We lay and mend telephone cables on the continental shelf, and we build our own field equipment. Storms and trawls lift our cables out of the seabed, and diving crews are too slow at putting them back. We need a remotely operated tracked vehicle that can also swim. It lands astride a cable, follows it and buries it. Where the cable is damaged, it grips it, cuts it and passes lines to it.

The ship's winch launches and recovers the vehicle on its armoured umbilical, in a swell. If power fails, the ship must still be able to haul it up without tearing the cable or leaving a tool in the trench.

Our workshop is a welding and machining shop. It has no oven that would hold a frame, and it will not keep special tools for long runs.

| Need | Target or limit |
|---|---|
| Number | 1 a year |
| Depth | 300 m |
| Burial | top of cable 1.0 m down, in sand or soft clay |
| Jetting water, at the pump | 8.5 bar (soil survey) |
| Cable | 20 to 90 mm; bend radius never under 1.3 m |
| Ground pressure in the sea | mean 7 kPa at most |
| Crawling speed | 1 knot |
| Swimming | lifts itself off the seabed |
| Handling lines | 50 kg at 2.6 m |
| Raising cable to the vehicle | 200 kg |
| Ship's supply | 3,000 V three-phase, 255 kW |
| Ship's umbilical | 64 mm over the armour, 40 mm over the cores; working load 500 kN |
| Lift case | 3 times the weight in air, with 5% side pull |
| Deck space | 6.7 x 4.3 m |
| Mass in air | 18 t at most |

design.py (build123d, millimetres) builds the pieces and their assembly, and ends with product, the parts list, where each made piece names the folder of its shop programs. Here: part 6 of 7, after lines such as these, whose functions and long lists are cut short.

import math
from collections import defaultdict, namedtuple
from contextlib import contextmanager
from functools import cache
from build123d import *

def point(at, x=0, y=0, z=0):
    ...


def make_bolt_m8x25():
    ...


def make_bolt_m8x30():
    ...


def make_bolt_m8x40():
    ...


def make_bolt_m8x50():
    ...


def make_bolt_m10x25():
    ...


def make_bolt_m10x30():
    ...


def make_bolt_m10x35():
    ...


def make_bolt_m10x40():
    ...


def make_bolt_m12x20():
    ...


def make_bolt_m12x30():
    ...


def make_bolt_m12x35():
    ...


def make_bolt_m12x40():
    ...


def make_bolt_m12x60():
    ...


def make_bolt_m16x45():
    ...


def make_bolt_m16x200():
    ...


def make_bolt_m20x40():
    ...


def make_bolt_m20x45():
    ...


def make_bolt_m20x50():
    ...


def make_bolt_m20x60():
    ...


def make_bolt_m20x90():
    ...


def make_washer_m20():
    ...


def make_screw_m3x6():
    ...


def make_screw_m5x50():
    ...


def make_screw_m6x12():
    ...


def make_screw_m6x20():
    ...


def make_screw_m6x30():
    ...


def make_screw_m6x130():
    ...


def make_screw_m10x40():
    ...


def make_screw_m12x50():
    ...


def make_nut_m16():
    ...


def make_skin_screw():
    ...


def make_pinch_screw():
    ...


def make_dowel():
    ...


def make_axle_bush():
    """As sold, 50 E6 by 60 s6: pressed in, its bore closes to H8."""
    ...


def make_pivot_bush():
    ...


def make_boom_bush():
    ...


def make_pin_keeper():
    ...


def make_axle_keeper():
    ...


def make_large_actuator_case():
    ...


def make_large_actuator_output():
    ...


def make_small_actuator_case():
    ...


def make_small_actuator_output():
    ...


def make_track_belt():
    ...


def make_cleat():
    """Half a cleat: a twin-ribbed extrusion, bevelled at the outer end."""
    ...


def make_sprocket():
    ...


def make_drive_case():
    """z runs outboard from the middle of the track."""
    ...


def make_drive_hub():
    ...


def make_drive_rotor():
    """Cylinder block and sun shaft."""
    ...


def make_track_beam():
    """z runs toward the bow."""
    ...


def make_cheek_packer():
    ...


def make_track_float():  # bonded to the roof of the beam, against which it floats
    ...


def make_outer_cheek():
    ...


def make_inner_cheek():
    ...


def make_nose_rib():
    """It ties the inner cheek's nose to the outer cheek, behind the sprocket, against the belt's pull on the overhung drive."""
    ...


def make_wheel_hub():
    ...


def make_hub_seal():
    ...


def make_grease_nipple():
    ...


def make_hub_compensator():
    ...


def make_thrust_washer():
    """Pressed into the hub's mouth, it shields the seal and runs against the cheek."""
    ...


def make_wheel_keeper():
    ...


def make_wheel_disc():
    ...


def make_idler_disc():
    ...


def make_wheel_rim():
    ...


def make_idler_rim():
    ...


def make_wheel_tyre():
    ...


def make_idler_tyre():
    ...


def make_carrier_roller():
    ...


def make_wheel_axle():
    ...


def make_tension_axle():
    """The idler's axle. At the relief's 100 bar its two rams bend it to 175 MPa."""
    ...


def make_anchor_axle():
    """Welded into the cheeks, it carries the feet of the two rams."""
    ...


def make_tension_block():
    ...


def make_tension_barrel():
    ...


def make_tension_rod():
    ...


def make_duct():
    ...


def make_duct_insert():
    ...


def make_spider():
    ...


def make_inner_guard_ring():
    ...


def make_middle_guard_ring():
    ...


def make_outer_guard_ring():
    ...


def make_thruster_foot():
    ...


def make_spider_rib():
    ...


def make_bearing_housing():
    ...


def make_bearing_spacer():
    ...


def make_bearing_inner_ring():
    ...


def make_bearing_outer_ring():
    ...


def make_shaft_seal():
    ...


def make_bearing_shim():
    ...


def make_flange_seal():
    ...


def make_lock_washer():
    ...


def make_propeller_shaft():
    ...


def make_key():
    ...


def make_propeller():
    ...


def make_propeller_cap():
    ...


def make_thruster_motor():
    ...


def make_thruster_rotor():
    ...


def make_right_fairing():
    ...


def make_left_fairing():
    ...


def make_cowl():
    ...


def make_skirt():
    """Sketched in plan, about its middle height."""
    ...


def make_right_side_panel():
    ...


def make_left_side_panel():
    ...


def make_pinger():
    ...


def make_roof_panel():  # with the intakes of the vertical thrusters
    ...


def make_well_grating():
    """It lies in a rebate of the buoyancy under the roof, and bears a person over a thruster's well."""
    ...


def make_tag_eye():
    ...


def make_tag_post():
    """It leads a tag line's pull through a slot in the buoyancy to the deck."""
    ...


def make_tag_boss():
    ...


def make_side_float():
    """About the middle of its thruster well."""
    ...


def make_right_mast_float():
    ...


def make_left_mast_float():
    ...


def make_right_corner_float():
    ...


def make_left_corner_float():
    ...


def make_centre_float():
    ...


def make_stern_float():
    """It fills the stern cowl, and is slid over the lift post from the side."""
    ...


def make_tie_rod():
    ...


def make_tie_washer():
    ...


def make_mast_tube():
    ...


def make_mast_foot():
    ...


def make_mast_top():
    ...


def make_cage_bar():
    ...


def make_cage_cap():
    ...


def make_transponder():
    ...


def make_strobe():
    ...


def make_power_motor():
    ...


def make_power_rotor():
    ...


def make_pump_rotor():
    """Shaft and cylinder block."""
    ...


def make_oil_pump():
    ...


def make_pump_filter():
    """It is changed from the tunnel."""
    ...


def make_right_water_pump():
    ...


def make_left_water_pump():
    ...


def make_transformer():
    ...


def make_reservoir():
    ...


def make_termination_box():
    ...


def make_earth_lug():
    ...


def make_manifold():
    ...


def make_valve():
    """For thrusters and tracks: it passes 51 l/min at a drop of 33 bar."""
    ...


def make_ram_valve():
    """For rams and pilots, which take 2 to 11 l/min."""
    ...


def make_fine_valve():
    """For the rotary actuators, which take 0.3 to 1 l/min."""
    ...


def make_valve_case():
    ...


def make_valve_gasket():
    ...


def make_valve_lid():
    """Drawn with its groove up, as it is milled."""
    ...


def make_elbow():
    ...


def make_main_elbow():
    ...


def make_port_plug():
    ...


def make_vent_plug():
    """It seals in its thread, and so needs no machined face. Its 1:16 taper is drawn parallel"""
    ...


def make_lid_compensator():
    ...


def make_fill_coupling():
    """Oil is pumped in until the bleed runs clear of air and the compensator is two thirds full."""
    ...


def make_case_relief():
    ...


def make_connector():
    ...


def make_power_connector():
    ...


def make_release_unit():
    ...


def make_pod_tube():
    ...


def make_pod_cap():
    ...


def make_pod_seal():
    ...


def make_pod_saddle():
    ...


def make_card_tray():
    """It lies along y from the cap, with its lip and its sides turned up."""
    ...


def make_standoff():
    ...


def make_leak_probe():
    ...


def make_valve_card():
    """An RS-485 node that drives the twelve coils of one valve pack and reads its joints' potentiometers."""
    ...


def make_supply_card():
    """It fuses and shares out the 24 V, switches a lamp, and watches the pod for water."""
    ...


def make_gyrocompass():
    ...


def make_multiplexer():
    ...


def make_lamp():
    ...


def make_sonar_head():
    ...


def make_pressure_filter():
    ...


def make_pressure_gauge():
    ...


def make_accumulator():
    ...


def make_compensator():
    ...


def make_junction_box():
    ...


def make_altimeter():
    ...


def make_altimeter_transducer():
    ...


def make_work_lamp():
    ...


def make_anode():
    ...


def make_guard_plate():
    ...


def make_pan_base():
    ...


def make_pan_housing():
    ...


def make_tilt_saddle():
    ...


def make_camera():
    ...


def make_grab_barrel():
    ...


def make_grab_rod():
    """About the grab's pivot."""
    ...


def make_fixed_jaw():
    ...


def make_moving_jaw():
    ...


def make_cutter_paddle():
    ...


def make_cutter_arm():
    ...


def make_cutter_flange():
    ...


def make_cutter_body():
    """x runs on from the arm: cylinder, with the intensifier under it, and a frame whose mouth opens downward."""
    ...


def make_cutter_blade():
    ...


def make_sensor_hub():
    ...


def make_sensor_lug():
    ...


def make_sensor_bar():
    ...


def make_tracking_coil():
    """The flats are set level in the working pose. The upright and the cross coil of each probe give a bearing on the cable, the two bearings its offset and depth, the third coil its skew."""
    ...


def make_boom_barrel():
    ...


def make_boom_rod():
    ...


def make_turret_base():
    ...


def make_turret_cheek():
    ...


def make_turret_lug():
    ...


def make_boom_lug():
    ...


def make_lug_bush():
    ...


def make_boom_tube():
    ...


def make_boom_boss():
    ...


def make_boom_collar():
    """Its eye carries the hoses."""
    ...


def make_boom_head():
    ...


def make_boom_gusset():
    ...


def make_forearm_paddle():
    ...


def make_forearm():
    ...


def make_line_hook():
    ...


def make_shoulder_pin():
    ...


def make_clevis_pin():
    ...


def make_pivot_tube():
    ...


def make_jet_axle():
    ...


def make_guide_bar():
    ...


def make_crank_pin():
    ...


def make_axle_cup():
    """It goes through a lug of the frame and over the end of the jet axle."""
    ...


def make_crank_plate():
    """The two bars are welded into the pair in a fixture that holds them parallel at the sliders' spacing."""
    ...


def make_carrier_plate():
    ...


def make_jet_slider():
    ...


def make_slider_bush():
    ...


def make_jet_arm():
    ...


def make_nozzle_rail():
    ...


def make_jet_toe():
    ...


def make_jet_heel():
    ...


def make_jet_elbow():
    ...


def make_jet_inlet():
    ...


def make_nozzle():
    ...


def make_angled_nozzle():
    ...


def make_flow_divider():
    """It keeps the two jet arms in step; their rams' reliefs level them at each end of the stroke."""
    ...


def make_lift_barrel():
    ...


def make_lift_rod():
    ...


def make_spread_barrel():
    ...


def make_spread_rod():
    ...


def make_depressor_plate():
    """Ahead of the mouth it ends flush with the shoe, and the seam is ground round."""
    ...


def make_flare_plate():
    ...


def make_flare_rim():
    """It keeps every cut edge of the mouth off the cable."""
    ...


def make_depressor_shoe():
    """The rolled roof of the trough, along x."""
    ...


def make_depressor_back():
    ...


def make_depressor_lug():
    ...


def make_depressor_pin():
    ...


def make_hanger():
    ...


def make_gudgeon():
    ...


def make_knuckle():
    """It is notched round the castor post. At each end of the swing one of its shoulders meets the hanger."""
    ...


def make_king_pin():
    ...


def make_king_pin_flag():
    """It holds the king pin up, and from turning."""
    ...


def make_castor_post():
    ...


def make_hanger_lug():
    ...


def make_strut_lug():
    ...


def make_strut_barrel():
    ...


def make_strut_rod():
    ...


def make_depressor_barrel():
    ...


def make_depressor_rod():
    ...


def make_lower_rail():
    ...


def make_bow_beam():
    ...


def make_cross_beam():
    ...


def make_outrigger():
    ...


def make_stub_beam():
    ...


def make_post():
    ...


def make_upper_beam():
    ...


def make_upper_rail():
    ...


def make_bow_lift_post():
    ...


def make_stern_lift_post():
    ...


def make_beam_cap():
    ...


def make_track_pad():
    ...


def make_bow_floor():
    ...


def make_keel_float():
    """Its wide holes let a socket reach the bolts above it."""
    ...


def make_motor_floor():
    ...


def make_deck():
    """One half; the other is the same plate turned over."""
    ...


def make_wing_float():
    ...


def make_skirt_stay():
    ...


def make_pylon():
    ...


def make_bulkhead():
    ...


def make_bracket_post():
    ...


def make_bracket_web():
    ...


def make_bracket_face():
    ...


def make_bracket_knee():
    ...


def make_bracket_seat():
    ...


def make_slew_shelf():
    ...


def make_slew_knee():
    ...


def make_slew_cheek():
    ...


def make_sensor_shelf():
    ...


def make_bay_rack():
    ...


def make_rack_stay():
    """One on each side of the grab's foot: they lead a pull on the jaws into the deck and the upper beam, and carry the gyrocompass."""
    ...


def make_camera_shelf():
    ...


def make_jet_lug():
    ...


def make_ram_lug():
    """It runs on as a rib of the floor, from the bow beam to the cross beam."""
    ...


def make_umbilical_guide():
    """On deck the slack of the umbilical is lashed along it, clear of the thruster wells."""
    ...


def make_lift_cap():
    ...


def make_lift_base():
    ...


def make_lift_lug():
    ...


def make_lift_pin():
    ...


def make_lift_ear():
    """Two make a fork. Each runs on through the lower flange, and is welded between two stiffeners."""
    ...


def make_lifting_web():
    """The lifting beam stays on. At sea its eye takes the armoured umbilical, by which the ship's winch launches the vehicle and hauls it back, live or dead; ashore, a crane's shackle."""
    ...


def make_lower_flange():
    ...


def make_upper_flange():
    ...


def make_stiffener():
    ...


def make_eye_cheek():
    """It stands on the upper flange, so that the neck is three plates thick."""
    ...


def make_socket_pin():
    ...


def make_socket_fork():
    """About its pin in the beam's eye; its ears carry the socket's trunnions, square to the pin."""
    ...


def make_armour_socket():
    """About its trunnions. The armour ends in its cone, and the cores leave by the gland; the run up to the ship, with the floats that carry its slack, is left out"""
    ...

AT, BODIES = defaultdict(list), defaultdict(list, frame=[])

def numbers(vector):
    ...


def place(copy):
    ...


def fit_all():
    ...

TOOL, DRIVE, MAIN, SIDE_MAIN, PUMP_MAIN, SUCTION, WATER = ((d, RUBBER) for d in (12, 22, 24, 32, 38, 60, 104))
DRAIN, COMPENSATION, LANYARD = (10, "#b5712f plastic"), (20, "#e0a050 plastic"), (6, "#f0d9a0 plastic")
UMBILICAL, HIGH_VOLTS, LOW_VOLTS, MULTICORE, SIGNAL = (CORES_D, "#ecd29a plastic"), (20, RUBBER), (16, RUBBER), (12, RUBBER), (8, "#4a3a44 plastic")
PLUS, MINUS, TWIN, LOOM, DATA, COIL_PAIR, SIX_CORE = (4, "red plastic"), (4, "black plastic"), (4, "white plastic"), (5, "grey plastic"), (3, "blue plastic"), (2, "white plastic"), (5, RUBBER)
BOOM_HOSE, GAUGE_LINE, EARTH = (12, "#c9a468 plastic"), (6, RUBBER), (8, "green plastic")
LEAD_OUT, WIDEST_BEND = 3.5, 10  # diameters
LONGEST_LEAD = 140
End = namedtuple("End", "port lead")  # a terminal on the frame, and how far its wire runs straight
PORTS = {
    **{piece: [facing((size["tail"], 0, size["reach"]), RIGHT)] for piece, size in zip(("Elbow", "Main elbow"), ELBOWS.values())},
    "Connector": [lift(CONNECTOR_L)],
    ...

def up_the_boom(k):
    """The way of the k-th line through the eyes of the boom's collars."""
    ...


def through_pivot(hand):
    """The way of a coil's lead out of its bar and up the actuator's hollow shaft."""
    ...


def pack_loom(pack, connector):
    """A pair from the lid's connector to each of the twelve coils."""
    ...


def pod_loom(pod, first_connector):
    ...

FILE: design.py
def lines():
    """Each line: its kind, then its way. A way runs from a port, "copy.number", round corners (x, y, z) on the frame or (x, y, z, body), to a port."""
    return [
        # the umbilical's cores, in a slack loop from the armour socket, and its earth core to the frame
        (UMBILICAL, "Termination box-1.6", (-140, -600, 2800), (-80, -100, 2980), (-80, 400, 3040), (-80, 950, 2950), (235, 950, 2950), (235, 150, 3100), "Armour socket-1"),
        (EARTH, "Termination box-1.8", "Earth lug-1"),
        # jetting water
        (WATER, "Left water pump-1.6", (-1010, -630, 1140), (-870, -330, 920), "Jet inlet-1"),
        (WATER, "Right water pump-1.6", (1010, -630, 1140), (870, -330, 920), "Jet inlet-2"),
        # oil from the reservoir to the pumps, on to the water pumps and valve packs, and back
        (SUCTION, "Reservoir-1.1", (-330, 320, 1320), "Oil pump-1.4"),
        (SUCTION, "Reservoir-1.12", (330, 320, 1320), "Oil pump-2.4"),
        (PUMP_MAIN, "Oil pump-1.3", (-650, 150, 1290), "Left water pump-1.1"),
        (PUMP_MAIN, "Left water pump-1.2", (-620, 70, 1270), (-360, 70, 1380), "Reservoir-1.3"),
        (PUMP_MAIN, "Oil pump-2.3", (650, 150, 1290), "Right water pump-1.1"),
        (PUMP_MAIN, "Right water pump-1.2", (620, 70, 1280), (360, 70, 1380), "Reservoir-1.14"),
        (SIDE_MAIN, "Oil pump-1.1", (-1000, 590, 1230), "Main elbow-3"),
        (SIDE_MAIN, "Oil pump-2.2", (990, 590, 1270), (1530, 740, 1260), "Main elbow-7"),
        (MAIN, "Oil pump-1.2", (-720, 290, 1250), (-980, 30, 1300), (-980, -1030, 1280), (-900, -1520, 1410), "Pressure filter-1.1"),
        (MAIN, "Pressure filter-1.2", "Main elbow-1"),
        (MAIN, "Oil pump-2.1", (550, -300, 1210), (180, -630, 1270), (180, -930, 1100), "Main elbow-5"),
        (SIDE_MAIN, "Main elbow-4", (-1410, 790, 1290), (-420, 400, 1200), "Reservoir-1.2"),
        (SIDE_MAIN, "Main elbow-8", (1470, 680, 1270), (310, 410, 1180), "Reservoir-1.13"),
        (MAIN, "Main elbow-2", (-280, -480, 1480), (-280, -180, 1480), "Reservoir-1.4"),
        (MAIN, "Main elbow-6", (170, -1100, 1080), "Reservoir-1.15"),
        # lift thrusters
        (DRIVE, "Elbow-17", (-1210, 520, 1280), (-430, 130, 1280), (-240, -30, 1300), (-420, -40, 1980), (-490, -40, 2150), "Thruster motor-1.1"),
        (DRIVE, "Elbow-18", (-1760, 540, 1190), (-820, 260, 1220), (-230, -50, 1230), (-470, -90, 2230), "Thruster motor-1.2"),
        (DRIVE, "Elbow-19", (-1210, 550, 1270), (-220, 450, 1260), (-480, 440, 2150), "Thruster motor-2.1"),
        (DRIVE, "Elbow-20", (-1760, 610, 1190), (-220, 490, 1310), (-490, 470, 2170), "Thruster motor-2.2"),
        (DRIVE, "Elbow-42", (1190, 470, 1280), (570, 70, 1220), (260, 30, 1420), (340, -40, 1680), (490, -40, 2150), "Thruster motor-3.2"),
        (DRIVE, "Elbow-41", (1760, 590, 1180), (1190, 450, 1220), (270, -50, 1230), (290, -100, 1510), (470, -50, 2200), "Thruster motor-3.1"),
        (DRIVE, "Elbow-44", (1140, 550, 1250), (220, 450, 1250), (470, 450, 2150), "Thruster motor-4.2"),
        (DRIVE, "Elbow-43", (1670, 530, 1220), (280, 480, 1300), (300, 490, 1560), (480, 490, 2170), "Thruster motor-4.1"),
        # bow and stern thrusters; those of the right bow keep outside the sweep of the boom
        (DRIVE, "Elbow-1", (-1140, -1830, 1290), (-1010, -2130, 1540), (-950, -2130, 1750), (-980, -2480, 1750), "Thruster motor-5.2"),
        (DRIVE, "Elbow-2", (-630, -1270, 1100), (-740, -1530, 1090), (-1050, -1690, 1160), (-1130, -1910, 1410), (-960, -2120, 1540), (-950, -2130, 1790), (-960, -2500, 1780),
         "Thruster motor-5.1"),
        (DRIVE, "Elbow-25", (850, -1370, 1020), (1010, -1540, 1050), (1120, -1900, 1380), (1170, -1970, 1410), (1160, -2380, 1430), "Thruster motor-7.4"),
        (DRIVE, "Elbow-26", (1050, -1680, 1400), (1210, -1950, 1420), (1170, -2410, 1410), "Thruster motor-7.5"),
        (DRIVE, "Elbow-21", (-1200, 850, 1310), (-1340, 2380, 1210), (-1120, 2530, 1330), (-1060, 2750, 1650), "Thruster motor-6.1"),
        (DRIVE, "Elbow-22", (-1780, 1190, 1280), (-1250, 1540, 1280), (-1200, 1790, 1390), (-1120, 2740, 1410), (-1080, 2750, 1580), "Thruster motor-6.2"),
        (DRIVE, "Elbow-46", (1220, 900, 1420), (1220, 1550, 1110), (1190, 1950, 1110), (1320, 2240, 1120), (1120, 2550, 1360), (1070, 2750, 1650), "Thruster motor-8.2"),
        (DRIVE, "Elbow-45", (1790, 1210, 1280), (1330, 1450, 1280), (1200, 1750, 1390), (1190, 2570, 1410), (1060, 2710, 1380), "Thruster motor-8.1"),
        # tracks, the pilots of the water pumps, and tensioners
        (DRIVE, "Elbow-13", (-1220, 270, 1220), (-1220, -20, 1090), (-1220, -1350, 1070), "Drive case-1.1"),
        (DRIVE, "Elbow-14", (-1780, 170, 1200), (-1220, -850, 1200), (-1210, -1350, 1080), "Drive case-1.2"),
        (DRIVE, "Elbow-38", (1220, 210, 1220), (1220, 0, 1110), (1220, -1310, 1070), "Drive case-2.2"),
        (DRIVE, "Elbow-37", (1740, 340, 1280), (1220, -770, 1300), (1220, -1360, 1060), "Drive case-2.1"),
        (TOOL, "Elbow-15", (-1330, 380, 1290), (-920, -680, 1260), "Left water pump-1.3"),
        (TOOL, "Elbow-16", (-1710, 290, 1280), (-1300, -270, 1310), (-870, -670, 1230), "Left water pump-1.4"),
        (TOOL, "Left water pump-1.8", "Right water pump-1.8"),
        (TOOL, "Left water pump-1.7", (480, -730, 1280), "Right water pump-1.7"),
        (TOOL, "Elbow-23", (-1210, 930, 1280), (-980, 1030, 1290), "Tension block-1.2"),
        (TOOL, "Elbow-24", (-1680, 840, 1430), (-1280, 900, 1280), (-1020, 970, 1280), "Tension block-1.4"),
        (TOOL, "Tension block-1.1", "Tension barrel-2.1"),
        (TOOL, "Tension block-1.3", (-130, 1150, 1290), (800, 1150, 1280), "Tension barrel-3.1"),
        (DRAIN, "Tension block-1.6", (-310, 340, 1250), (-270, 100, 1290), (-250, -100, 1460), "Reservoir-1.24"),
        (TOOL, "Tension barrel-2.2", (-1350, 1060, 1000), (-1750, 1050, 1000), "Tension barrel-1.1"),
        (TOOL, "Tension barrel-3.2", (1350, 1060, 1000), (1750, 1050, 1000), "Tension barrel-4.1"),
        # 3000 V to the motors and transformers
        (HIGH_VOLTS, "Termination box-1.1", (-230, -1110, 2800), (-150, -1010, 2540), (-180, -840, 2180), (-170, -350, 1610), (-170, 230, 1620), (-220, 360, 1570),
         (-300, 580, 1480), (-480, 1080, 1480), (-560, 1270, 1230), (-560, 1960, 1220), "Power motor-1"),
        (HIGH_VOLTS, "Termination box-1.2", (180, -1260, 2800), (130, -690, 1980), (170, -170, 1900), (220, 330, 1620), (280, 580, 1480), (490, 1160, 1480), (550, 1240, 1210),
         (550, 1960, 1210), "Power motor-2"),
        (HIGH_VOLTS, "Termination box-1.3", (-280, -1080, 2860), (-130, -1020, 2580), (-190, -850, 2440), (-150, -670, 1940), (-150, -120, 1880), "Transformer-2.1"),
        (HIGH_VOLTS, "Termination box-1.4", (160, -1130, 2830), (140, -980, 2610), (160, -680, 1950), (250, -580, 1850), "Transformer-1.2"),
        # jet tool and depressor
        (TOOL, "Elbow-11", (-120, -1480, 1130), "Lift barrel-1.1"),
        (TOOL, "Elbow-12", (-170, -1090, 1050), "Release unit-1.4"),
        (TOOL, "Release unit-1.3", (-90, -850, 1180), (-30, -800, 1240), "Lift barrel-1.2"),
        (TOOL, "Elbow-47", (1720, 700, 1450), (1700, 370, 1290), (980, -140, 1260), (330, -780, 1080), (280, -900, 1000), "Flow divider-1.2"),
        (TOOL, "Elbow-48", (1450, 700, 1430), (1230, 470, 1280), (720, 100, 1280), (440, -520, 1210), (230, -920, 1000), "Flow divider-1.1"),
        (TOOL, "Flow divider-1.3", (-50, -690, 950), (-200, -620, 870), (-480, -560, 880), (-480, -480, 690), "Spread barrel-1.4"),
        (TOOL, "Flow divider-1.4", (0, -660, 950), (-200, -600, 870), (-530, -550, 900), (-570, -480, 690), "Spread barrel-1.5"),
        (TOOL, "Flow divider-1.5", (530, -500, 850), (570, -480, 690), "Spread barrel-2.2"),
        (TOOL, "Flow divider-1.6", (470, -560, 880), (480, -480, 690), "Spread barrel-2.1"),
        (TOOL, "Elbow-39", (1230, 440, 1160), (390, 420, 1240), (220, 490, 1220), (110, 680, 1230, "depressor castor"), "Depressor barrel-1.1"),
        (TOOL, "Elbow-40", (1170, 330, 1260), (950, 310, 1270), (670, 70, 1290), (220, -470, 1250), "Release unit-1.6"),
        (TOOL, "Release unit-1.5", (-70, -90, 1110), (110, 340, 1100), (130, 590, 1090, "depressor castor"), (40, 920, 1140, "depressor barrel"), "Depressor barrel-1.2"),
        # sensor arms, cutter and grab
        (TOOL, "Elbow-3", (-1130, -1850, 1280), (-1090, -1860, 880), "Small actuator case-3.1"),
        (TOOL, "Elbow-4", (-590, -1260, 1100), (-790, -1630, 1140), (-1040, -1840, 1260), (-1080, -1840, 880), "Small actuator case-3.2"),
        (TOOL, "Elbow-27", (670, -1250, 1040), (1060, -1630, 1050), (1050, -1990, 780), (1140, -2110, 790), (1180, -2280, 890), "Small actuator case-4.1"),
        (TOOL, "Elbow-28", (610, -1570, 1040), (1050, -1680, 1040), (1070, -2000, 780), (1160, -2090, 790), (1170, -2260, 900), "Small actuator case-4.2"),
        (TOOL, "Elbow-5", (-670, -1520, 1000), (-700, -1510, 1000), "Small actuator case-1.1"),
        (TOOL, "Elbow-6", (-650, -1210, 1010), "Small actuator case-1.2"),
        (TOOL, "Elbow-7", (-1030, -1810, 1210), (-1040, -1820, 760), (-840, -1850, 750), (-760, -1860, 940, "cutter arm"), (-250, -1850, 1070, "cutter arm"),
         (-130, -1800, 990, "cutter arm"), "Cutter body-1.1"),
        (TOOL, "Elbow-8", "Release unit-1.10"),
        (TOOL, "Release unit-1.11", (-400, -1240, 1095), (-540, -1260, 1080), (-860, -1750, 1180), (-1000, -1810, 1140), (-1020, -1850, 730), (-820, -1870, 730), (-740, -1870, 930, "cutter arm"),
         (-250, -1850, 1050, "cutter arm"), (-120, -1800, 960, "cutter arm"), "Cutter body-1.2"),
        (TOOL, "Elbow-9", (-170, -1560, 1050), "Release unit-1.2"),
        (TOOL, "Release unit-1.1", (10, -1270, 1100), (420, -1750, 940), (280, -1900, 940), (120, -1910, 1240, "grab lift"), (150, -2020, 1280, "grab lift"),
         (80, -2050, 960, "grab lift"), "Small actuator case-2.1"),
        (TOOL, "Elbow-10", (-260, -1290, 1010), (-100, -1600, 1010), (170, -1600, 980), (300, -1950, 890), (145, -1930, 1270, "grab lift"), (180, -2050, 1300, "grab lift"),
         (90, -2090, 940, "grab lift"), "Small actuator case-2.2"),
        (TOOL, "Elbow-35", (350, -1270, 1100), (200, -1590, 1260), "Grab barrel-1.1"),
        (TOOL, "Elbow-36", (330, -1570, 1080), (150, -1860, 1070), "Grab barrel-1.2"),
        # boom
        (TOOL, "Elbow-29", (650, -1250, 1060), (1010, -1650, 1030), (960, -2020, 870), "Large actuator case-1.1"),
        (TOOL, "Elbow-30", (420, -1630, 1000), (420, -1730, 940), (680, -1730, 920), "Large actuator case-1.2"),
        (TOOL, "Elbow-31", (480, -1260, 1090), (530, -1690, 1270), (620, -1810, 1260), (1010, -2000, 1330, "boom barrel"), (1030, -1950, 1290, "boom barrel"),
         (970, -1830, 1260, "boom barrel"), (910, -1810, 1250, "boom barrel"), "Boom barrel-1.1"),
        (TOOL, "Elbow-32", (500, -1640, 1270), (580, -1840, 1270), (700, -1900, 1000), (910, -1880, 1130), (1010, -1940, 1440, "boom barrel"), (930, -1870, 1490, "boom barrel"),
         (710, -1880, 1460, "boom barrel"), "Boom barrel-1.2"),
        (BOOM_HOSE, "Elbow-33", (420, -1250, 1080), (780, -1630, 1110), (1060, -1680, 1350), (1060, -2180, 1550, "boom slew"), (1010, -2150, 1650, "boom shoulder"),
         *up_the_boom(0), (530, -1530, 2710, "boom shoulder"), (470, -1350, 2760, "boom shoulder"), "Large actuator case-2.1"),
        (BOOM_HOSE, "Elbow-34", (540, -1660, 1210), (940, -1660, 1470), (1040, -1890, 1470), (1040, -2030, 1560, "boom slew"), (1050, -2150, 1590, "boom slew"),
         (1030, -2160, 1670, "boom shoulder"), *up_the_boom(1), (510, -1570, 2710, "boom shoulder"), (500, -1370, 2790, "boom shoulder"), "Large actuator case-2.2"),
        # accumulators, case drains and compensation
        (TOOL, "Pressure filter-1.5", (-140, -1000, 1020), "Release unit-1.7"),
        (DRAIN, "Release unit-1.8", (250, -110, 1430), "Reservoir-1.25"),
        (GAUGE_LINE, "Pressure filter-1.4", (-305, -1810, 1480), "Pressure gauge-1"),
        (TOOL, "Pressure filter-1.3", (0, -1770, 1620), "Accumulator-1"),
        (DRAIN, "Thruster motor-5.3", (-1250, -2370, 2160), (-1230, -2280, 2160), (-990, -2110, 1810), (-1040, -2100, 1540), (-1130, -1910, 1410), (-950, -1320, 1330),
         (-900, -890, 1080), (-320, -170, 1430), "Reservoir-1.9"),
        (DRAIN, "Drive case-1.4", (-1150, -1280, 1160), (-900, -930, 1060), (-240, -150, 1460), "Reservoir-1.7"),
        (DRAIN, "Left water pump-1.5", (-560, -610, 1430), (-250, -80, 1480), "Reservoir-1.5"),
        (DRAIN, "Oil pump-1.5", (-590, 590, 1250), (-320, 480, 1320), "Reservoir-1.6"),
        (DRAIN, "Thruster motor-6.3", (-1250, 2580, 2160), (-1220, 2470, 2160), (-990, 2300, 1810), (-1050, 2300, 1540), (-1150, 2130, 1410), (-1020, 1830, 1300),
         (-570, 1240, 1270), (-460, 1040, 1450), (-260, 560, 1490), "Reservoir-1.8"),
        (DRAIN, "Thruster motor-1.3", (-830, -140, 1890), (-390, -100, 1860), "Reservoir-1.10"),
        (DRAIN, "Thruster motor-2.3", (-830, 540, 1890), (-390, 500, 1860), "Reservoir-1.11"),
        (DRAIN, "Thruster motor-7.3", (1250, -2370, 2160), (1220, -2280, 2160), (1000, -2110, 1840), (990, -2110, 1590), (1150, -2090, 1500), (1140, -1840, 1390),
         (1020, -1220, 1400), (970, -930, 1100), (340, -340, 1280), "Reservoir-1.20"),
        (DRAIN, "Drive case-2.4", (930, -970, 1030), (380, -380, 1300), (270, -150, 1500), "Reservoir-1.18"),
        (DRAIN, "Right water pump-1.5", (390, -370, 1330), (310, -80, 1480), "Reservoir-1.16"),
        (DRAIN, "Oil pump-2.5", (490, 530, 1290), (310, 480, 1290), "Reservoir-1.17"),
        (DRAIN, "Thruster motor-8.3", (1260, 2580, 2150), (1220, 2490, 2160), (990, 2300, 1810), (1050, 2300, 1540), (1130, 2110, 1410), (1020, 1820, 1300), (570, 1240, 1270),
         (470, 1090, 1450), (250, 610, 1460), "Reservoir-1.19"),
        (DRAIN, "Thruster motor-3.3", (830, -140, 1890), (390, -100, 1860), "Reservoir-1.21"),
        (DRAIN, "Thruster motor-4.3", (840, 550, 1890), (400, 470, 1860), "Reservoir-1.22"),
        (COMPENSATION, "Termination box-1.5", (410, -1070, 2690), (440, -1070, 2570), (440, -1190, 2290), (450, -1550, 1850), (300, -1670, 1660), (130, -1740, 1730),
         (130, -1810, 1620), (250, -1770, 1580), (400, -1840, 1510), "Compensator-1.1"),
        (DRAIN, "Compensator-1.2", (1010, -1770, 1280), "Junction box-1.23"),
        # 24 V and commands, to and from the pods
        (LOW_VOLTS, "Transformer-1.1", (-230, -20, 1530), (-500, 80, 1350), (-1200, 70, 1200), (-1400, 300, 1280), (-1590, 390, 1500), "Power connector-1"),
        (LOW_VOLTS, "Transformer-2.2", (320, 780, 1430), (470, 690, 1270), (1140, 580, 1200), (1560, 380, 1480), "Power connector-3"),
        (LOW_VOLTS, "Power connector-2", (-1600, -680, 1250), (-920, -1710, 1360), "Lamp-1.1"),
        (LOW_VOLTS, "Power connector-4", (1580, -630, 1290), (1380, -1010, 1280), (1000, -1670, 1460), "Lamp-2.2"),
        (SIGNAL, "Lamp-1.2", (-540, -1750, 1400), (-660, -1710, 1280), (-880, -1710, 1000), (-910, -1710, 640), "Work lamp-1"),
        (SIGNAL, "Lamp-2.1", (520, -1740, 1250), (630, -1750, 950), (890, -1710, 640), "Work lamp-2.2"),
        (MULTICORE, "Connector-3", (-1610, 340, 1830), "Connector-2"),
        (MULTICORE, "Connector-9", (1610, 340, 1830), "Connector-8"),
        (MULTICORE, "Connector-4", (-1760, 180, 1690), (-1780, -440, 1560), (-1600, -630, 1530), (-1590, -640, 1310), (-1200, -1070, 1270), (-690, -1110, 1270), "Connector-1"),
        (MULTICORE, "Connector-10", (1440, 180, 1670), (1440, -440, 1580), (1600, -600, 1550), (1570, -680, 1270), (1230, -1060, 1280), (530, -1080, 1230), "Connector-7"),
        (MULTICORE, "Connector-6", (-1600, -640, 1310), (-1380, -990, 1220), (-200, -1660, 1160), (340, -1670, 1290), (630, -1730, 1280), "Junction box-1.7"),
        (MULTICORE, "Connector-12", (1600, -670, 1300), (1050, -1600, 1240), (1010, -1710, 1180), "Junction box-1.13"),
        (SIGNAL, "Connector-5", (-1605, -550, 1780), (-1605, -515, 1820), (-1605, -515, 2500), "Transponder-1"),
        (SIGNAL, "Connector-11", (1605, -550, 1780), (1605, -515, 1820), (1605, -515, 2500), "Strobe-1"),
        # instruments and potentiometers, to the junction box
        (SIGNAL, "Pan base-1", "Junction box-1.2"),
        (SIGNAL, "Camera-2", (380, -1800, 1110), (510, -1810, 1140), (500, -1870, 970), (540, -1750, 930), "Junction box-1.4"),
        (SIGNAL, "Sonar head-1", (240, -1740, 1380), "Junction box-1.5"),
        (SIGNAL, "Sonar head-2", (-120, -1730, 1420), (360, -1700, 1340), "Junction box-1.6"),
        (SIGNAL, "Altimeter-1", (-80, -2000, 1180), "Junction box-1.3"),
        (SIGNAL, "Altimeter transducer-1", (-510, -1720, 620), (-500, -1710, 860), "Altimeter-1.2"),
        (SIGNAL, "Grab barrel-1.3", (440, -1770, 1280), "Junction box-1.8"),
        (SIGNAL, "Small actuator case-2.3", (80, -2080, 880, "grab lift"), (120, -2050, 1250, "grab lift"), (180, -2010, 1260, "grab lift"), (210, -1970, 1030),
         (320, -1890, 900), "Junction box-1.1"),
        (SIGNAL, "Small actuator case-1.3", (-660, -1530, 880), (310, -1660, 880), (530, -1790, 1040), (660, -1790, 1250), "Junction box-1.9"),
        (SIGNAL, "Small actuator case-3.3", (-1140, -2250, 910), (-1010, -1560, 880), (310, -1640, 900), (560, -1850, 1070), (670, -1780, 1220), "Junction box-1.10"),
        (SIGNAL, "Small actuator case-4.3", (1180, -2340, 910), (1140, -2140, 790), (1020, -1990, 790), "Junction box-1.18"),
        (SIGNAL, "Lift barrel-1.3", (360, -1670, 1260), (470, -1700, 1260), (660, -1750, 1250), "Junction box-1.11"),
        (SIGNAL, "Drive case-1.3", (-1180, -1380, 910), (-790, -1520, 870), (990, -1660, 870), (1030, -1700, 1040), "Junction box-1.15"),
        (SIGNAL, "Drive case-2.3", (1130, -1400, 1070), (1010, -1730, 1060), "Junction box-1.17"),
        (SIGNAL, "Large actuator case-1.3", (950, -2040, 900), "Junction box-1.16"),
        (SIGNAL, "Boom barrel-1.3", (910, -1910, 1300, "boom barrel"), (830, -1920, 980), (730, -1870, 1030), (790, -1850, 1260), "Junction box-1.12"),
        (SIGNAL, "Junction box-1.14", (1070, -1920, 1510), (1090, -2160, 1600, "boom slew"), *up_the_boom(2), (540, -1610, 2660, "boom shoulder"),
         (420, -1300, 2790, "boom shoulder"), "Large actuator case-2.3"),
        (SIGNAL, "Reservoir-1.23", (170, -410, 1710), (190, -1600, 1570), (520, -1730, 1260), "Junction box-1.19"),
        (SIX_CORE, "Tracking coil-1", *through_pivot("left"), (-1000, -1570, 920), (350, -1660, 900), (510, -1790, 1050), (630, -1780, 1220), "Junction box-1.20"),
        (SIX_CORE, "Tracking coil-2", *through_pivot("right"), (1190, -2080, 870), (1120, -2030, 760), (1010, -1860, 940), (870, -1780, 1210), "Junction box-1.22"),
        # the multiplexer: telemetry and video up the umbilical, heading, the potentiometers of the jet arms and the depressor, the tunnel camera, and the safety lines
        (MULTICORE, "Termination box-1.7", (10, -1080, 2420), "Multiplexer-1.3"),
        (MULTICORE, "Multiplexer-1.5", (70, -1340, 1900), (120, -1390, 1540), (570, -1730, 1310), "Junction box-1.21"),
        (SIGNAL, "Gyrocompass-1", (50, -1250, 1915), "Multiplexer-1.4"),
        (SIGNAL, "Spread barrel-1.6", (-520, -480, 690), (-490, -550, 860), (-220, -680, 900), (-150, -740, 1580), (-140, -1090, 1890), "Multiplexer-1.2"),
        (SIGNAL, "Spread barrel-2.3", (520, -480, 690), (490, -550, 840), (150, -740, 1390), (150, -1010, 1880), "Multiplexer-1.1"),
        (SIGNAL, "Depressor barrel-1.3", (-50, 740, 1230, "depressor castor"), (-80, 460, 1250), (-80, 310, 1260), (90, -20, 1270), (130, -320, 1360), (140, -690, 1490),
         (130, -1180, 1870), "Multiplexer-1.6"),
        (SIGNAL, "Strut barrel-1", (-260, 150, 1090), (-210, -580, 1400), (-100, -1080, 1790), (20, -1150, 1870), "Multiplexer-1.9"),
        (SIGNAL, "Camera-1", (100, -170, 1220), (130, -450, 1340), (130, -750, 1530), (110, -1100, 1870), "Multiplexer-1.8"),
        (SIGNAL, "Power motor-1.2", (-670, 1940, 1280), (-230, 50, 1290), (-140, -720, 1500), (-110, -1060, 1790), (-20, -1180, 1870), "Multiplexer-1.10"),
        (SIGNAL, "Power motor-2.2", (670, 1940, 1280), (250, 240, 1260), (170, -690, 1490), (170, -1130, 1870), "Multiplexer-1.7"),
        (SIGNAL, "Tension block-1.5", (-360, 370, 1230), (-170, -730, 1490), (-110, -1040, 1730), (40, -1180, 1880), "Multiplexer-1.11"),
        (SIGNAL, "Release unit-1.9", (-160, -810, 1520), (-110, -1050, 1720), (120, -1200, 1890), "Multiplexer-1.12"),
        # lashings
        (LANYARD, "Cage cap-1", (-1370, -970, 2700), (-1310, -1070, 2590), "Skin screw-43"),
        (LANYARD, "Cage cap-1.2", "Skin screw-9"),
        (LANYARD, "Left corner float-1.1", (-520, -1180, 2300), (-590, -1310, 2130), (-880, -1540, 1820), "Spider-5"),
        (LANYARD, "Left corner float-1.2", (-470, -1180, 2300), (-270, -1390, 2050), (-170, -1510, 2050), (100, -1390, 2340), (250, -1130, 2400), "Skin screw-35"),
        # inside the valve packs and the pods
        *(line for pack, connector in enumerate((1, 2, 7, 8)) for line in pack_loom(pack, connector)),
        *pod_loom(1, 3),
        *pod_loom(2, 9),
    ]


def corners_of(stop, d):
    """(point, body) of a corner; or of a port, and of the corner that ends its straight lead."""
    if isinstance(stop, End):
        return [(stop.port.position, "frame"), (point(stop.port, z=stop.lead), "frame")]
    if not isinstance(stop, str):
        return [(Vector(*stop[:3]), stop[3] if len(stop) > 3 else "frame")]
    copy, _, number = stop.partition(".")
    at = place(copy) * PORTS[copy.rpartition("-")[0]][int(number or 1) - 1]
    body = next(name for name, copies in BODIES.items() if copy in copies)
    return [(at.position, body), (point(at, z=min(LEAD_OUT * d, LONGEST_LEAD)), body)]


def cable(kind, *stops):
    """Straight runs, with the widest bend at each corner that its two runs leave room for."""
    d, finish = kind
    points, bodies = zip(*[corner for stop in stops[:-1] for corner in corners_of(stop, d)], *corners_of(stops[-1], d)[::-1])
    runs = [b - a for a, b in zip(points, points[1:])]
    turns = [0, *(math.tan(math.radians(a.get_angle(b)) / 2) for a, b in zip(runs, runs[1:])), 0]
    room = [(run.length - 2) / max(a + b, 0.001) for run, a, b in zip(runs, turns, turns[1:])]
    marks = [(bodies[0], points[0], runs[0])]
    for k in range(1, len(runs)):
        setback = turns[k] * min(room[k - 1], room[k], WIDEST_BEND * d)
        marks += [(bodies[k], points[k] + run.normalized() * side * setback, run) for side, run in ((-1, runs[k - 1]), (1, runs[k])) if setback > 1 or side > 0]
    marks.append((bodies[-1], points[-1], runs[-1]))
    return {"d": d, "finish": finish, "through": [[body, [round(v, 1) for v in at], numbers(run.normalized())] for body, at, run in marks]}


if __name__ == "__main__":
    fit_all()
    assembly = Compound(children=[
        *[at * make_lower_rail() for at in AT["Lower rail"]],  # Lower rail
        *[at * make_bow_beam() for at in AT["Bow beam"]],  # Bow beam
        *[at * make_cross_beam() for at in AT["Cross beam"]],  # Cross beam
        *[at * make_outrigger() for at in AT["Outrigger"]],  # Outrigger
        *[at * make_stub_beam() for at in AT["Stub beam"]],  # Stub beam
        *[at * make_post() for at in AT["Post"]],  # Post
        *[at * make_upper_beam() for at in AT["Upper beam"]],  # Upper beam
        *[at * make_upper_rail() for at in AT["Upper rail"]],  # Upper rail
        *[at * make_bow_lift_post() for at in AT["Bow lift post"]],  # Bow lift post
        *[at * make_stern_lift_post() for at in AT["Stern lift post"]],  # Stern lift post
        *[at * make_beam_cap() for at in AT["Beam cap"]],  # Beam cap
        *[at * make_track_pad() for at in AT["Track pad"]],  # Track pad
        *[at * make_bow_floor() for at in AT["Bow floor"]],  # Bow floor
        *[at * make_keel_float() for at in AT["Keel float"]],  # Keel float
        *[at * make_motor_floor() for at in AT["Motor floor"]],  # Motor floor
        *[at * make_deck() for at in AT["Deck"]],  # Deck
        *[at * make_wing_float() for at in AT["Wing float"]],  # Wing float
        *[at * make_skirt_stay() for at in AT["Skirt stay"]],  # Skirt stay
        *[at * make_pylon() for at in AT["Pylon"]],  # Pylon
        *[at * make_bulkhead() for at in AT["Bulkhead"]],  # Bulkhead
        *[at * make_bracket_post() for at in AT["Bracket post"]],  # Bracket post
        *[at * make_bracket_web() for at in AT["Bracket web"]],  # Bracket web
        *[at * make_bracket_face() for at in AT["Bracket face"]],  # Bracket face
        *[at * make_bracket_knee() for at in AT["Bracket knee"]],  # Bracket knee
        *[at * make_bracket_seat() for at in AT["Bracket seat"]],  # Bracket seat
        *[at * make_slew_shelf() for at in AT["Slew shelf"]],  # Slew shelf
        *[at * make_slew_knee() for at in AT["Slew knee"]],  # Slew knee
        *[at * make_slew_cheek() for at in AT["Slew cheek"]],  # Slew cheek
        *[at * make_sensor_shelf() for at in AT["Sensor shelf"]],  # Sensor shelf
        *[at * make_bay_rack() for at in AT["Bay rack"]],  # Bay rack
        *[at * make_rack_stay() for at in AT["Rack stay"]],  # Rack stay
        *[at * make_camera_shelf() for at in AT["Camera shelf"]],  # Camera shelf
        *[at * make_jet_lug() for at in AT["Jet lug"]],  # Jet lug
        *[at * make_ram_lug() for at in AT["Ram lug"]],  # Ram lug
        *[at * make_umbilical_guide() for at in AT["Umbilical guide"]],  # Umbilical guide
        *[at * make_lift_cap() for at in AT["Lift cap"]],  # Lift cap
        *[at * make_lift_base() for at in AT["Lift base"]],  # Lift base
        *[at * make_lift_lug() for at in AT["Lift lug"]],  # Lift lug
        *[at * make_lift_ear() for at in AT["Lift ear"]],  # Lift ear
        *[at * make_lift_pin() for at in AT["Lift pin"]],  # Lift pin
        *[at * make_lifting_web() for at in AT["Lifting web"]],  # Lifting web
        *[at * make_lower_flange() for at in AT["Lower flange"]],  # Lower flange
        *[at * make_upper_flange() for at in AT["Upper flange"]],  # Upper flange
        *[at * make_stiffener() for at in AT["Stiffener"]],  # Stiffener
        *[at * make_eye_cheek() for at in AT["Eye cheek"]],  # Eye cheek
        *[at * make_socket_pin() for at in AT["Socket pin"]],  # Socket pin
        *[at * make_socket_fork() for at in AT["Socket fork"]],  # Socket fork
        *[at * make_armour_socket() for at in AT["Armour socket"]],  # Armour socket
        *[at * make_track_belt() for at in AT["Track belt"]],  # Track belt
        *[at * make_cleat() for at in AT["Cleat"]],  # Cleat
        *[at * make_sprocket() for at in AT["Sprocket"]],  # Sprocket
        *[at * make_drive_case() for at in AT["Drive case"]],  # Drive case
        *[at * make_drive_hub() for at in AT["Drive hub"]],  # Drive hub
        *[at * make_drive_rotor() for at in AT["Drive rotor"]],  # Drive rotor
        *[at * make_track_beam() for at in AT["Track beam"]],  # Track beam
        *[at * make_cheek_packer() for at in AT["Cheek packer"]],  # Cheek packer
        *[at * make_track_float() for at in AT["Track float"]],  # Track float
        *[at * make_outer_cheek() for at in AT["Outer cheek"]],  # Outer cheek
        *[at * make_inner_cheek() for at in AT["Inner cheek"]],  # Inner cheek
        *[at * make_nose_rib() for at in AT["Nose rib"]],  # Nose rib
        *[at * make_wheel_hub() for at in AT["Wheel hub"]],  # Wheel hub
        *[at * make_hub_seal() for at in AT["Hub seal"]],  # Hub seal
        *[at * make_grease_nipple() for at in AT["Grease nipple"]],  # Grease nipple
        *[at * make_hub_compensator() for at in AT["Hub compensator"]],  # Hub compensator
        *[at * make_thrust_washer() for at in AT["Thrust washer"]],  # Thrust washer
        *[at * make_wheel_keeper() for at in AT["Wheel keeper"]],  # Wheel keeper
        *[at * make_wheel_disc() for at in AT["Wheel disc"]],  # Wheel disc
        *[at * make_idler_disc() for at in AT["Idler disc"]],  # Idler disc
        *[at * make_wheel_rim() for at in AT["Wheel rim"]],  # Wheel rim
        *[at * make_idler_rim() for at in AT["Idler rim"]],  # Idler rim
        *[at * make_wheel_tyre() for at in AT["Wheel tyre"]],  # Wheel tyre
        *[at * make_idler_tyre() for at in AT["Idler tyre"]],  # Idler tyre
        *[at * make_carrier_roller() for at in AT["Carrier roller"]],  # Carrier roller
        *[at * make_wheel_axle() for at in AT["Wheel axle"]],  # Wheel axle
        *[at * make_tension_axle() for at in AT["Tension axle"]],  # Tension axle
        *[at * make_anchor_axle() for at in AT["Anchor axle"]],  # Anchor axle
        *[at * make_tension_barrel() for at in AT["Tension barrel"]],  # Tension barrel
        *[at * make_tension_rod() for at in AT["Tension rod"]],  # Tension rod
        *[at * make_tension_block() for at in AT["Tension block"]],  # Tension block
        *[at * make_duct() for at in AT["Duct"]],  # Duct
        *[at * make_duct_insert() for at in AT["Duct insert"]],  # Duct insert
        *[at * make_spider() for at in AT["Spider"]],  # Spider
        *[at * make_thruster_foot() for at in AT["Thruster foot"]],  # Thruster foot
        *[at * make_spider_rib() for at in AT["Spider rib"]],  # Spider rib
        *[at * make_inner_guard_ring() for at in AT["Inner guard ring"]],  # Inner guard ring
        *[at * make_middle_guard_ring() for at in AT["Middle guard ring"]],  # Middle guard ring
        *[at * make_outer_guard_ring() for at in AT["Outer guard ring"]],  # Outer guard ring
        *[at * make_bearing_housing() for at in AT["Bearing housing"]],  # Bearing housing
        *[at * make_bearing_spacer() for at in AT["Bearing spacer"]],  # Bearing spacer
        *[at * make_bearing_shim() for at in AT["Bearing shim"]],  # Bearing shim
        *[at * make_bearing_inner_ring() for at in AT["Bearing inner ring"]],  # Bearing inner ring
        *[at * make_bearing_outer_ring() for at in AT["Bearing outer ring"]],  # Bearing outer ring
        *[at * make_shaft_seal() for at in AT["Shaft seal"]],  # Shaft seal
        *[at * make_flange_seal() for at in AT["Flange seal"]],  # Flange seal
        *[at * make_lock_washer() for at in AT["Lock washer"]],  # Lock washer
        *[at * make_propeller_shaft() for at in AT["Propeller shaft"]],  # Propeller shaft
        *[at * make_key() for at in AT["Key"]],  # Key
        *[at * make_propeller() for at in AT["Propeller"]],  # Propeller
        *[at * make_propeller_cap() for at in AT["Propeller cap"]],  # Propeller cap
        *[at * make_thruster_motor() for at in AT["Thruster motor"]],  # Thruster motor
        *[at * make_thruster_rotor() for at in AT["Thruster rotor"]],  # Thruster rotor
        *[at * make_right_fairing() for at in AT["Right fairing"]],  # Right fairing
        *[at * make_left_fairing() for at in AT["Left fairing"]],  # Left fairing
        *[at * make_cowl() for at in AT["Cowl"]],  # Cowl
        *[at * make_skirt() for at in AT["Skirt"]],  # Skirt
        *[at * make_right_side_panel() for at in AT["Right side panel"]],  # Right side panel
        *[at * make_left_side_panel() for at in AT["Left side panel"]],  # Left side panel
        *[at * make_pinger() for at in AT["Pinger"]],  # Pinger
        *[at * make_roof_panel() for at in AT["Roof panel"]],  # Roof panel
        *[at * make_well_grating() for at in AT["Well grating"]],  # Well grating
        *[at * make_tag_eye() for at in AT["Tag eye"]],  # Tag eye
        *[at * make_tag_post() for at in AT["Tag post"]],  # Tag post
        *[at * make_tag_boss() for at in AT["Tag boss"]],  # Tag boss
        *[at * make_side_float() for at in AT["Side float"]],  # Side float
        *[at * make_right_mast_float() for at in AT["Right mast float"]],  # Right mast float
        *[at * make_left_mast_float() for at in AT["Left mast float"]],  # Left mast float
        *[at * make_right_corner_float() for at in AT["Right corner float"]],  # Right corner float
        *[at * make_left_corner_float() for at in AT["Left corner float"]],  # Left corner float
        *[at * make_centre_float() for at in AT["Centre float"]],  # Centre float
        *[at * make_stern_float() for at in AT["Stern float"]],  # Stern float
        *[at * make_tie_rod() for at in AT["Tie rod"]],  # Tie rod
        *[at * make_tie_washer() for at in AT["Tie washer"]],  # Tie washer
        *[at * make_mast_tube() for at in AT["Mast tube"]],  # Mast tube
        *[at * make_mast_foot() for at in AT["Mast foot"]],  # Mast foot
        *[at * make_mast_top() for at in AT["Mast top"]],  # Mast top
        *[at * make_cage_bar() for at in AT["Cage bar"]],  # Cage bar
        *[at * make_cage_cap() for at in AT["Cage cap"]],  # Cage cap
        *[at * make_transponder() for at in AT["Transponder"]],  # Transponder
        *[at * make_strobe() for at in AT["Strobe"]],  # Strobe
        *[at * make_power_motor() for at in AT["Power motor"]],  # Power motor
        *[at * make_power_rotor() for at in AT["Power rotor"]],  # Power rotor
        *[at * make_pump_rotor() for at in AT["Pump rotor"]],  # Pump rotor
        *[at * make_oil_pump() for at in AT["Oil pump"]],  # Oil pump
        *[at * make_pump_filter() for at in AT["Pump filter"]],  # Pump filter
        *[at * make_right_water_pump() for at in AT["Right water pump"]],  # Right water pump
        *[at * make_left_water_pump() for at in AT["Left water pump"]],  # Left water pump
        *[at * make_transformer() for at in AT["Transformer"]],  # Transformer
        *[at * make_reservoir() for at in AT["Reservoir"]],  # Reservoir
        *[at * make_termination_box() for at in AT["Termination box"]],  # Termination box
        *[at * make_earth_lug() for at in AT["Earth lug"]],  # Earth lug
        *[at * make_manifold() for at in AT["Manifold"]],  # Manifold
        *[at * make_valve() for at in AT["Valve"]],  # Valve
        *[at * make_ram_valve() for at in AT["Ram valve"]],  # Ram valve
        *[at * make_fine_valve() for at in AT["Fine valve"]],  # Fine valve
        *[at * make_valve_case() for at in AT["Valve case"]],  # Valve case
        *[at * make_valve_gasket() for at in AT["Valve gasket"]],  # Valve gasket
        *[at * make_valve_lid() for at in AT["Valve lid"]],  # Valve lid
        *[at * make_elbow() for at in AT["Elbow"]],  # Elbow
        *[at * make_main_elbow() for at in AT["Main elbow"]],  # Main elbow
        *[at * make_port_plug() for at in AT["Port plug"]],  # Port plug
        *[at * make_vent_plug() for at in AT["Vent plug"]],  # Vent plug
        *[at * make_lid_compensator() for at in AT["Lid compensator"]],  # Lid compensator
        *[at * make_fill_coupling() for at in AT["Fill coupling"]],  # Fill coupling
        *[at * make_case_relief() for at in AT["Case relief"]],  # Case relief
        *[at * make_connector() for at in AT["Connector"]],  # Connector
        *[at * make_power_connector() for at in AT["Power connector"]],  # Power connector
        *[at * make_pod_tube() for at in AT["Pod tube"]],  # Pod tube
        *[at * make_pod_cap() for at in AT["Pod cap"]],  # Pod cap
        *[at * make_pod_seal() for at in AT["Pod seal"]],  # Pod seal
        *[at * make_pod_saddle() for at in AT["Pod saddle"]],  # Pod saddle
        *[at * make_card_tray() for at in AT["Card tray"]],  # Card tray
        *[at * make_standoff() for at in AT["Standoff"]],  # Standoff
        *[at * make_leak_probe() for at in AT["Leak probe"]],  # Leak probe

        *[at * make_valve_card() for at in AT["Valve card"]],  # Valve card
        *[at * make_supply_card() for at in AT["Supply card"]],  # Supply card
        *[at * make_gyrocompass() for at in AT["Gyrocompass"]],  # Gyrocompass
        *[at * make_multiplexer() for at in AT["Multiplexer"]],  # Multiplexer
        *[at * make_lamp() for at in AT["Lamp"]],  # Lamp
        *[at * make_work_lamp() for at in AT["Work lamp"]],  # Work lamp
        *[at * make_sonar_head() for at in AT["Sonar head"]],  # Sonar head
        *[at * make_pressure_filter() for at in AT["Pressure filter"]],  # Pressure filter
        *[at * make_pressure_gauge() for at in AT["Pressure gauge"]],  # Pressure gauge
        *[at * make_accumulator() for at in AT["Accumulator"]],  # Accumulator
        *[at * make_compensator() for at in AT["Compensator"]],  # Compensator
        *[at * make_junction_box() for at in AT["Junction box"]],  # Junction box
        *[at * make_altimeter() for at in AT["Altimeter"]],  # Altimeter
        *[at * make_altimeter_transducer() for at in AT["Altimeter transducer"]],  # Altimeter transducer
        *[at * make_anode() for at in AT["Anode"]],  # Anode
        *[at * make_guard_plate() for at in AT["Guard plate"]],  # Guard plate
        *[at * make_pan_base() for at in AT["Pan base"]],  # Pan base
        *[at * make_pan_housing() for at in AT["Pan housing"]],  # Pan housing
        *[at * make_tilt_saddle() for at in AT["Tilt saddle"]],  # Tilt saddle
        *[at * make_camera() for at in AT["Camera"]],  # Camera
        *[at * make_grab_barrel() for at in AT["Grab barrel"]],  # Grab barrel
        *[at * make_grab_rod() for at in AT["Grab rod"]],  # Grab rod
        *[at * make_fixed_jaw() for at in AT["Fixed jaw"]],  # Fixed jaw
        *[at * make_moving_jaw() for at in AT["Moving jaw"]],  # Moving jaw
        *[at * make_cutter_paddle() for at in AT["Cutter paddle"]],  # Cutter paddle
        *[at * make_cutter_arm() for at in AT["Cutter arm"]],  # Cutter arm
        *[at * make_cutter_flange() for at in AT["Cutter flange"]],  # Cutter flange
        *[at * make_cutter_body() for at in AT["Cutter body"]],  # Cutter body
        *[at * make_cutter_blade() for at in AT["Cutter blade"]],  # Cutter blade
        *[at * make_sensor_hub() for at in AT["Sensor hub"]],  # Sensor hub
        *[at * make_sensor_lug() for at in AT["Sensor lug"]],  # Sensor lug
        *[at * make_sensor_bar() for at in AT["Sensor bar"]],  # Sensor bar
        *[at * make_tracking_coil() for at in AT["Tracking coil"]],  # Tracking coil
        *[at * make_boom_barrel() for at in AT["Boom barrel"]],  # Boom barrel
        *[at * make_boom_rod() for at in AT["Boom rod"]],  # Boom rod
        *[at * make_turret_base() for at in AT["Turret base"]],  # Turret base
        *[at * make_turret_cheek() for at in AT["Turret cheek"]],  # Turret cheek
        *[at * make_turret_lug() for at in AT["Turret lug"]],  # Turret lug
        *[at * make_boom_lug() for at in AT["Boom lug"]],  # Boom lug
        *[at * make_lug_bush() for at in AT["Lug bush"]],  # Lug bush
        *[at * make_boom_tube() for at in AT["Boom tube"]],  # Boom tube
        *[at * make_boom_boss() for at in AT["Boom boss"]],  # Boom boss
        *[at * make_boom_collar() for at in AT["Boom collar"]],  # Boom collar
        *[at * make_boom_head() for at in AT["Boom head"]],  # Boom head
        *[at * make_boom_gusset() for at in AT["Boom gusset"]],  # Boom gusset
        *[at * make_forearm_paddle() for at in AT["Forearm paddle"]],  # Forearm paddle
        *[at * make_forearm() for at in AT["Forearm"]],  # Forearm
        *[at * make_line_hook() for at in AT["Line hook"]],  # Line hook
        *[at * make_shoulder_pin() for at in AT["Shoulder pin"]],  # Shoulder pin
        *[at * make_clevis_pin() for at in AT["Clevis pin"]],  # Clevis pin
        *[at * make_pivot_tube() for at in AT["Pivot tube"]],  # Pivot tube
        *[at * make_jet_axle() for at in AT["Jet axle"]],  # Jet axle
        *[at * make_guide_bar() for at in AT["Guide bar"]],  # Guide bar
        *[at * make_crank_pin() for at in AT["Crank pin"]],  # Crank pin
        *[at * make_axle_cup() for at in AT["Axle cup"]],  # Axle cup
        *[at * make_crank_plate() for at in AT["Crank plate"]],  # Crank plate
        *[at * make_depressor_plate() for at in AT["Depressor plate"]],  # Depressor plate
        *[at * make_flare_plate() for at in AT["Flare plate"]],  # Flare plate
        *[at * make_flare_rim() for at in AT["Flare rim"]],  # Flare rim
        *[at * make_depressor_shoe() for at in AT["Depressor shoe"]],  # Depressor shoe
        *[at * make_depressor_back() for at in AT["Depressor back"]],  # Depressor back
        *[at * make_depressor_lug() for at in AT["Depressor lug"]],  # Depressor lug
        *[at * make_depressor_pin() for at in AT["Depressor pin"]],  # Depressor pin
        *[at * make_hanger() for at in AT["Hanger"]],  # Hanger
        *[at * make_gudgeon() for at in AT["Gudgeon"]],  # Gudgeon
        *[at * make_knuckle() for at in AT["Knuckle"]],  # Knuckle
        *[at * make_king_pin() for at in AT["King pin"]],  # King pin
        *[at * make_king_pin_flag() for at in AT["King pin flag"]],  # King pin flag
        *[at * make_castor_post() for at in AT["Castor post"]],  # Castor post
        *[at * make_strut_lug() for at in AT["Strut lug"]],  # Strut lug
        *[at * make_strut_barrel() for at in AT["Strut barrel"]],  # Strut barrel
        *[at * make_strut_rod() for at in AT["Strut rod"]],  # Strut rod
        *[at * make_hanger_lug() for at in AT["Hanger lug"]],  # Hanger lug
        *[at * make_depressor_barrel() for at in AT["Depressor barrel"]],  # Depressor barrel
        *[at * make_depressor_rod() for at in AT["Depressor rod"]],  # Depressor rod
        *[at * make_carrier_plate() for at in AT["Carrier plate"]],  # Carrier plate
        *[at * make_jet_slider() for at in AT["Jet slider"]],  # Jet slider
        *[at * make_slider_bush() for at in AT["Slider bush"]],  # Slider bush
        *[at * make_jet_arm() for at in AT["Jet arm"]],  # Jet arm
        *[at * make_nozzle_rail() for at in AT["Nozzle rail"]],  # Nozzle rail
        *[at * make_jet_toe() for at in AT["Jet toe"]],  # Jet toe
        *[at * make_jet_heel() for at in AT["Jet heel"]],  # Jet heel
        *[at * make_jet_elbow() for at in AT["Jet elbow"]],  # Jet elbow
        *[at * make_jet_inlet() for at in AT["Jet inlet"]],  # Jet inlet
        *[at * make_nozzle() for at in AT["Nozzle"]],  # Nozzle
        *[at * make_angled_nozzle() for at in AT["Angled nozzle"]],  # Angled nozzle
        *[at * make_flow_divider() for at in AT["Flow divider"]],  # Flow divider
        *[at * make_release_unit() for at in AT["Release unit"]],  # Release unit
        *[at * make_lift_barrel() for at in AT["Lift barrel"]],  # Lift barrel
        *[at * make_lift_rod() for at in AT["Lift rod"]],  # Lift rod
        *[at * make_spread_barrel() for at in AT["Spread barrel"]],  # Spread barrel
        *[at * make_spread_rod() for at in AT["Spread rod"]],  # Spread rod
        *[at * make_small_actuator_output() for at in AT["Small actuator output"]],  # Small actuator output
        *[at * make_small_actuator_case() for at in AT["Small actuator case"]],  # Small actuator case
        *[at * make_large_actuator_output() for at in AT["Large actuator output"]],  # Large actuator output
        *[at * make_large_actuator_case() for at in AT["Large actuator case"]],  # Large actuator case
        *[at * make_axle_keeper() for at in AT["Axle keeper"]],  # Axle keeper
        *[at * make_pin_keeper() for at in AT["Pin keeper"]],  # Pin keeper
        *[at * make_boom_bush() for at in AT["Boom bush"]],  # Boom bush
        *[at * make_axle_bush() for at in AT["Axle bush"]],  # Axle bush
        *[at * make_pivot_bush() for at in AT["Pivot bush"]],  # Pivot bush
        *[at * make_dowel() for at in AT["Dowel"]],  # Dowel
        *[at * make_pinch_screw() for at in AT["Pinch screw"]],  # Pinch screw
        *[at * make_skin_screw() for at in AT["Skin screw"]],  # Skin screw
        *[at * make_nut_m16() for at in AT["Nut M16"]],  # Nut M16
        *[at * make_screw_m12x50() for at in AT["Screw M12x50"]],  # Screw M12x50
        *[at * make_screw_m10x40() for at in AT["Screw M10x40"]],  # Screw M10x40
        *[at * make_screw_m6x130() for at in AT["Screw M6x130"]],  # Screw M6x130
        *[at * make_screw_m6x30() for at in AT["Screw M6x30"]],  # Screw M6x30
        *[at * make_screw_m6x20() for at in AT["Screw M6x20"]],  # Screw M6x20
        *[at * make_screw_m6x12() for at in AT["Screw M6x12"]],  # Screw M6x12
        *[at * make_screw_m5x50() for at in AT["Screw M5x50"]],  # Screw M5x50
        *[at * make_screw_m3x6() for at in AT["Screw M3x6"]],  # Screw M3x6
        *[at * make_washer_m20() for at in AT["Washer M20"]],  # Washer M20
        *[at * make_bolt_m20x90() for at in AT["Bolt M20x90"]],  # Bolt M20x90
        *[at * make_bolt_m20x60() for at in AT["Bolt M20x60"]],  # Bolt M20x60
        *[at * make_bolt_m20x50() for at in AT["Bolt M20x50"]],  # Bolt M20x50
        *[at * make_bolt_m20x45() for at in AT["Bolt M20x45"]],  # Bolt M20x45
        *[at * make_bolt_m20x40() for at in AT["Bolt M20x40"]],  # Bolt M20x40
        *[at * make_bolt_m16x200() for at in AT["Bolt M16x200"]],  # Bolt M16x200
        *[at * make_bolt_m16x45() for at in AT["Bolt M16x45"]],  # Bolt M16x45
        *[at * make_bolt_m12x60() for at in AT["Bolt M12x60"]],  # Bolt M12x60
        *[at * make_bolt_m12x40() for at in AT["Bolt M12x40"]],  # Bolt M12x40
        *[at * make_bolt_m12x35() for at in AT["Bolt M12x35"]],  # Bolt M12x35
        *[at * make_bolt_m12x30() for at in AT["Bolt M12x30"]],  # Bolt M12x30
        *[at * make_bolt_m12x20() for at in AT["Bolt M12x20"]],  # Bolt M12x20
        *[at * make_bolt_m10x40() for at in AT["Bolt M10x40"]],  # Bolt M10x40
        *[at * make_bolt_m10x35() for at in AT["Bolt M10x35"]],  # Bolt M10x35
        *[at * make_bolt_m10x30() for at in AT["Bolt M10x30"]],  # Bolt M10x30
        *[at * make_bolt_m10x25() for at in AT["Bolt M10x25"]],  # Bolt M10x25
        *[at * make_bolt_m8x50() for at in AT["Bolt M8x50"]],  # Bolt M8x50
        *[at * make_bolt_m8x40() for at in AT["Bolt M8x40"]],  # Bolt M8x40
        *[at * make_bolt_m8x30() for at in AT["Bolt M8x30"]],  # Bolt M8x30
        *[at * make_bolt_m8x25() for at in AT["Bolt M8x25"]],  # Bolt M8x25
    ])
